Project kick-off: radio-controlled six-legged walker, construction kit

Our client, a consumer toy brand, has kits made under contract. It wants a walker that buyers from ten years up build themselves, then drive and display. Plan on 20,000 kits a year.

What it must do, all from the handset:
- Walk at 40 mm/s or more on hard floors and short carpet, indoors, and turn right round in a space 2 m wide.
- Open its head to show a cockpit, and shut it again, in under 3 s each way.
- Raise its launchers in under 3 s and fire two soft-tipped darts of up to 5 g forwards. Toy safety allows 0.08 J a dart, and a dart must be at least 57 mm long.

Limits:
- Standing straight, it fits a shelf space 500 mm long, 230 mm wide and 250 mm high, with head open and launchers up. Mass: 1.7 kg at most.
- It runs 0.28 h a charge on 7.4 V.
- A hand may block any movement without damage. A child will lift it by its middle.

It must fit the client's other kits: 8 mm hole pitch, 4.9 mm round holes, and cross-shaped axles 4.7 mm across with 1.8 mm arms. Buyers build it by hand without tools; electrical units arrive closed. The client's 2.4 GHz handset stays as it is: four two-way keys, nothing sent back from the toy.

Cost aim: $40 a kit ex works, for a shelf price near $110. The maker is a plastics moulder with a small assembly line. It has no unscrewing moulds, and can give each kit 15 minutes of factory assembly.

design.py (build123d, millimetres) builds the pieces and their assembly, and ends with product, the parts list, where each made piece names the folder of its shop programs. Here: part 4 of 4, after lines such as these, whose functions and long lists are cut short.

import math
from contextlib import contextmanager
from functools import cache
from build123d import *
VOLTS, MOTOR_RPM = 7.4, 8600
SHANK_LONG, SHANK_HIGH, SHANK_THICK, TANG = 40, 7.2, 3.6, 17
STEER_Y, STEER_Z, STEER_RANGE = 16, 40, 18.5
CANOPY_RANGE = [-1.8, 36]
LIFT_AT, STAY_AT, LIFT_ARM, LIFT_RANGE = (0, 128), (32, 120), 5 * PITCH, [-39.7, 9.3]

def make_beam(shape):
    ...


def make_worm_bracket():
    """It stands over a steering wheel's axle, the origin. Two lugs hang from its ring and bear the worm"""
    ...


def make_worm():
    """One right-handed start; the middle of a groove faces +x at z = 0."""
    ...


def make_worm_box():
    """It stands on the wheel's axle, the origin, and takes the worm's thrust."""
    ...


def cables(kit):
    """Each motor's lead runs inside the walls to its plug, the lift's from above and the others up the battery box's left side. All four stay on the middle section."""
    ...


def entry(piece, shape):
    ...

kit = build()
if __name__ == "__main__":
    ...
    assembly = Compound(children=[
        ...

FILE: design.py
        *[place * make_worm() for place in kit.places["Grey worm"]],  # Grey worm
        *[place * make_worm_box() for place in kit.places["Grey worm box"]],  # Grey worm box
        *[place * make_worm_bracket() for place in kit.places["Grey worm bracket"]],  # Grey worm bracket
        *[place * make_beam("yoke") for place in kit.places["Red yoke"]],  # Red yoke
    ])

    product = {
        "name": "Six-legged walker of pins and beams",
        "yearly": 20000,
        "pieces": {name.rpartition("-")[0]: entry(name, shape) for name, shape, _ in kit.copies},
        "bodies": kit.bodies,
        "joins": kit.grips() + kit.joins,
        "joints": kit.joints,
        "stops": kit.stops,
        "loops": kit.loops,
        "couples": kit.couples,
        "followers": kit.followers,
        "springs": kit.springs,
        "drives": kit.drives,
        "tools": [{"on": name, "at": list(place.position), "payload_kg": 0.005} for name, shape, place in kit.copies if shape == "launcher"],
        "balances": True,
        # 7.4 V: the pack, 0.55 Ah, through the 3 A fuse and the switch's transistor to both DRV8847 (0.7 A a bridge).
        # The small motors draw under 0.2 A when their clutches slip and 0.6 A to start; a shunt limits the walking motor to 0.5 A.
        # 3.3 V: regulator on the board, 30 mA, for the radio controller and the lamp.
        # Lift and canopy motor: bridges of U3, plugs 1 and 2. Steering and walking motor: bridges of U4, plugs 3 and 4. One flat lead of two cores each.
        # There are no sensors or brakes: the worms hold, and the switch cuts all drives.
        # The handset, the charging cable and the controller's program are not part of this design
        # The white cables are four silicone bands, rings of 15 mm that stay taut from lock to lock and take up the steering's play
        "cables": cables(kit),
        "order": kit.steps,
        "show": [{"move": {"middle cranks": 360}, "seconds": 1.6, "steady": True},
                 {"move": {"middle cranks": 720, "head": STEER_RANGE}, "seconds": 1.6, "steady": True},
                 {"move": {"head": 0, "lift": LIFT_RANGE[0], "canopy": CANOPY_RANGE[1]}, "seconds": 1.5}, {"move": {"lift": LIFT_RANGE[1]}, "seconds": 1.7},
                 {"move": {"left dart": SHANK_LONG, "right dart": SHANK_LONG}, "seconds": 0.3}],
        "spec": {"grams": 1500, "volts": VOLTS, "run_hours": 0.28},
    }
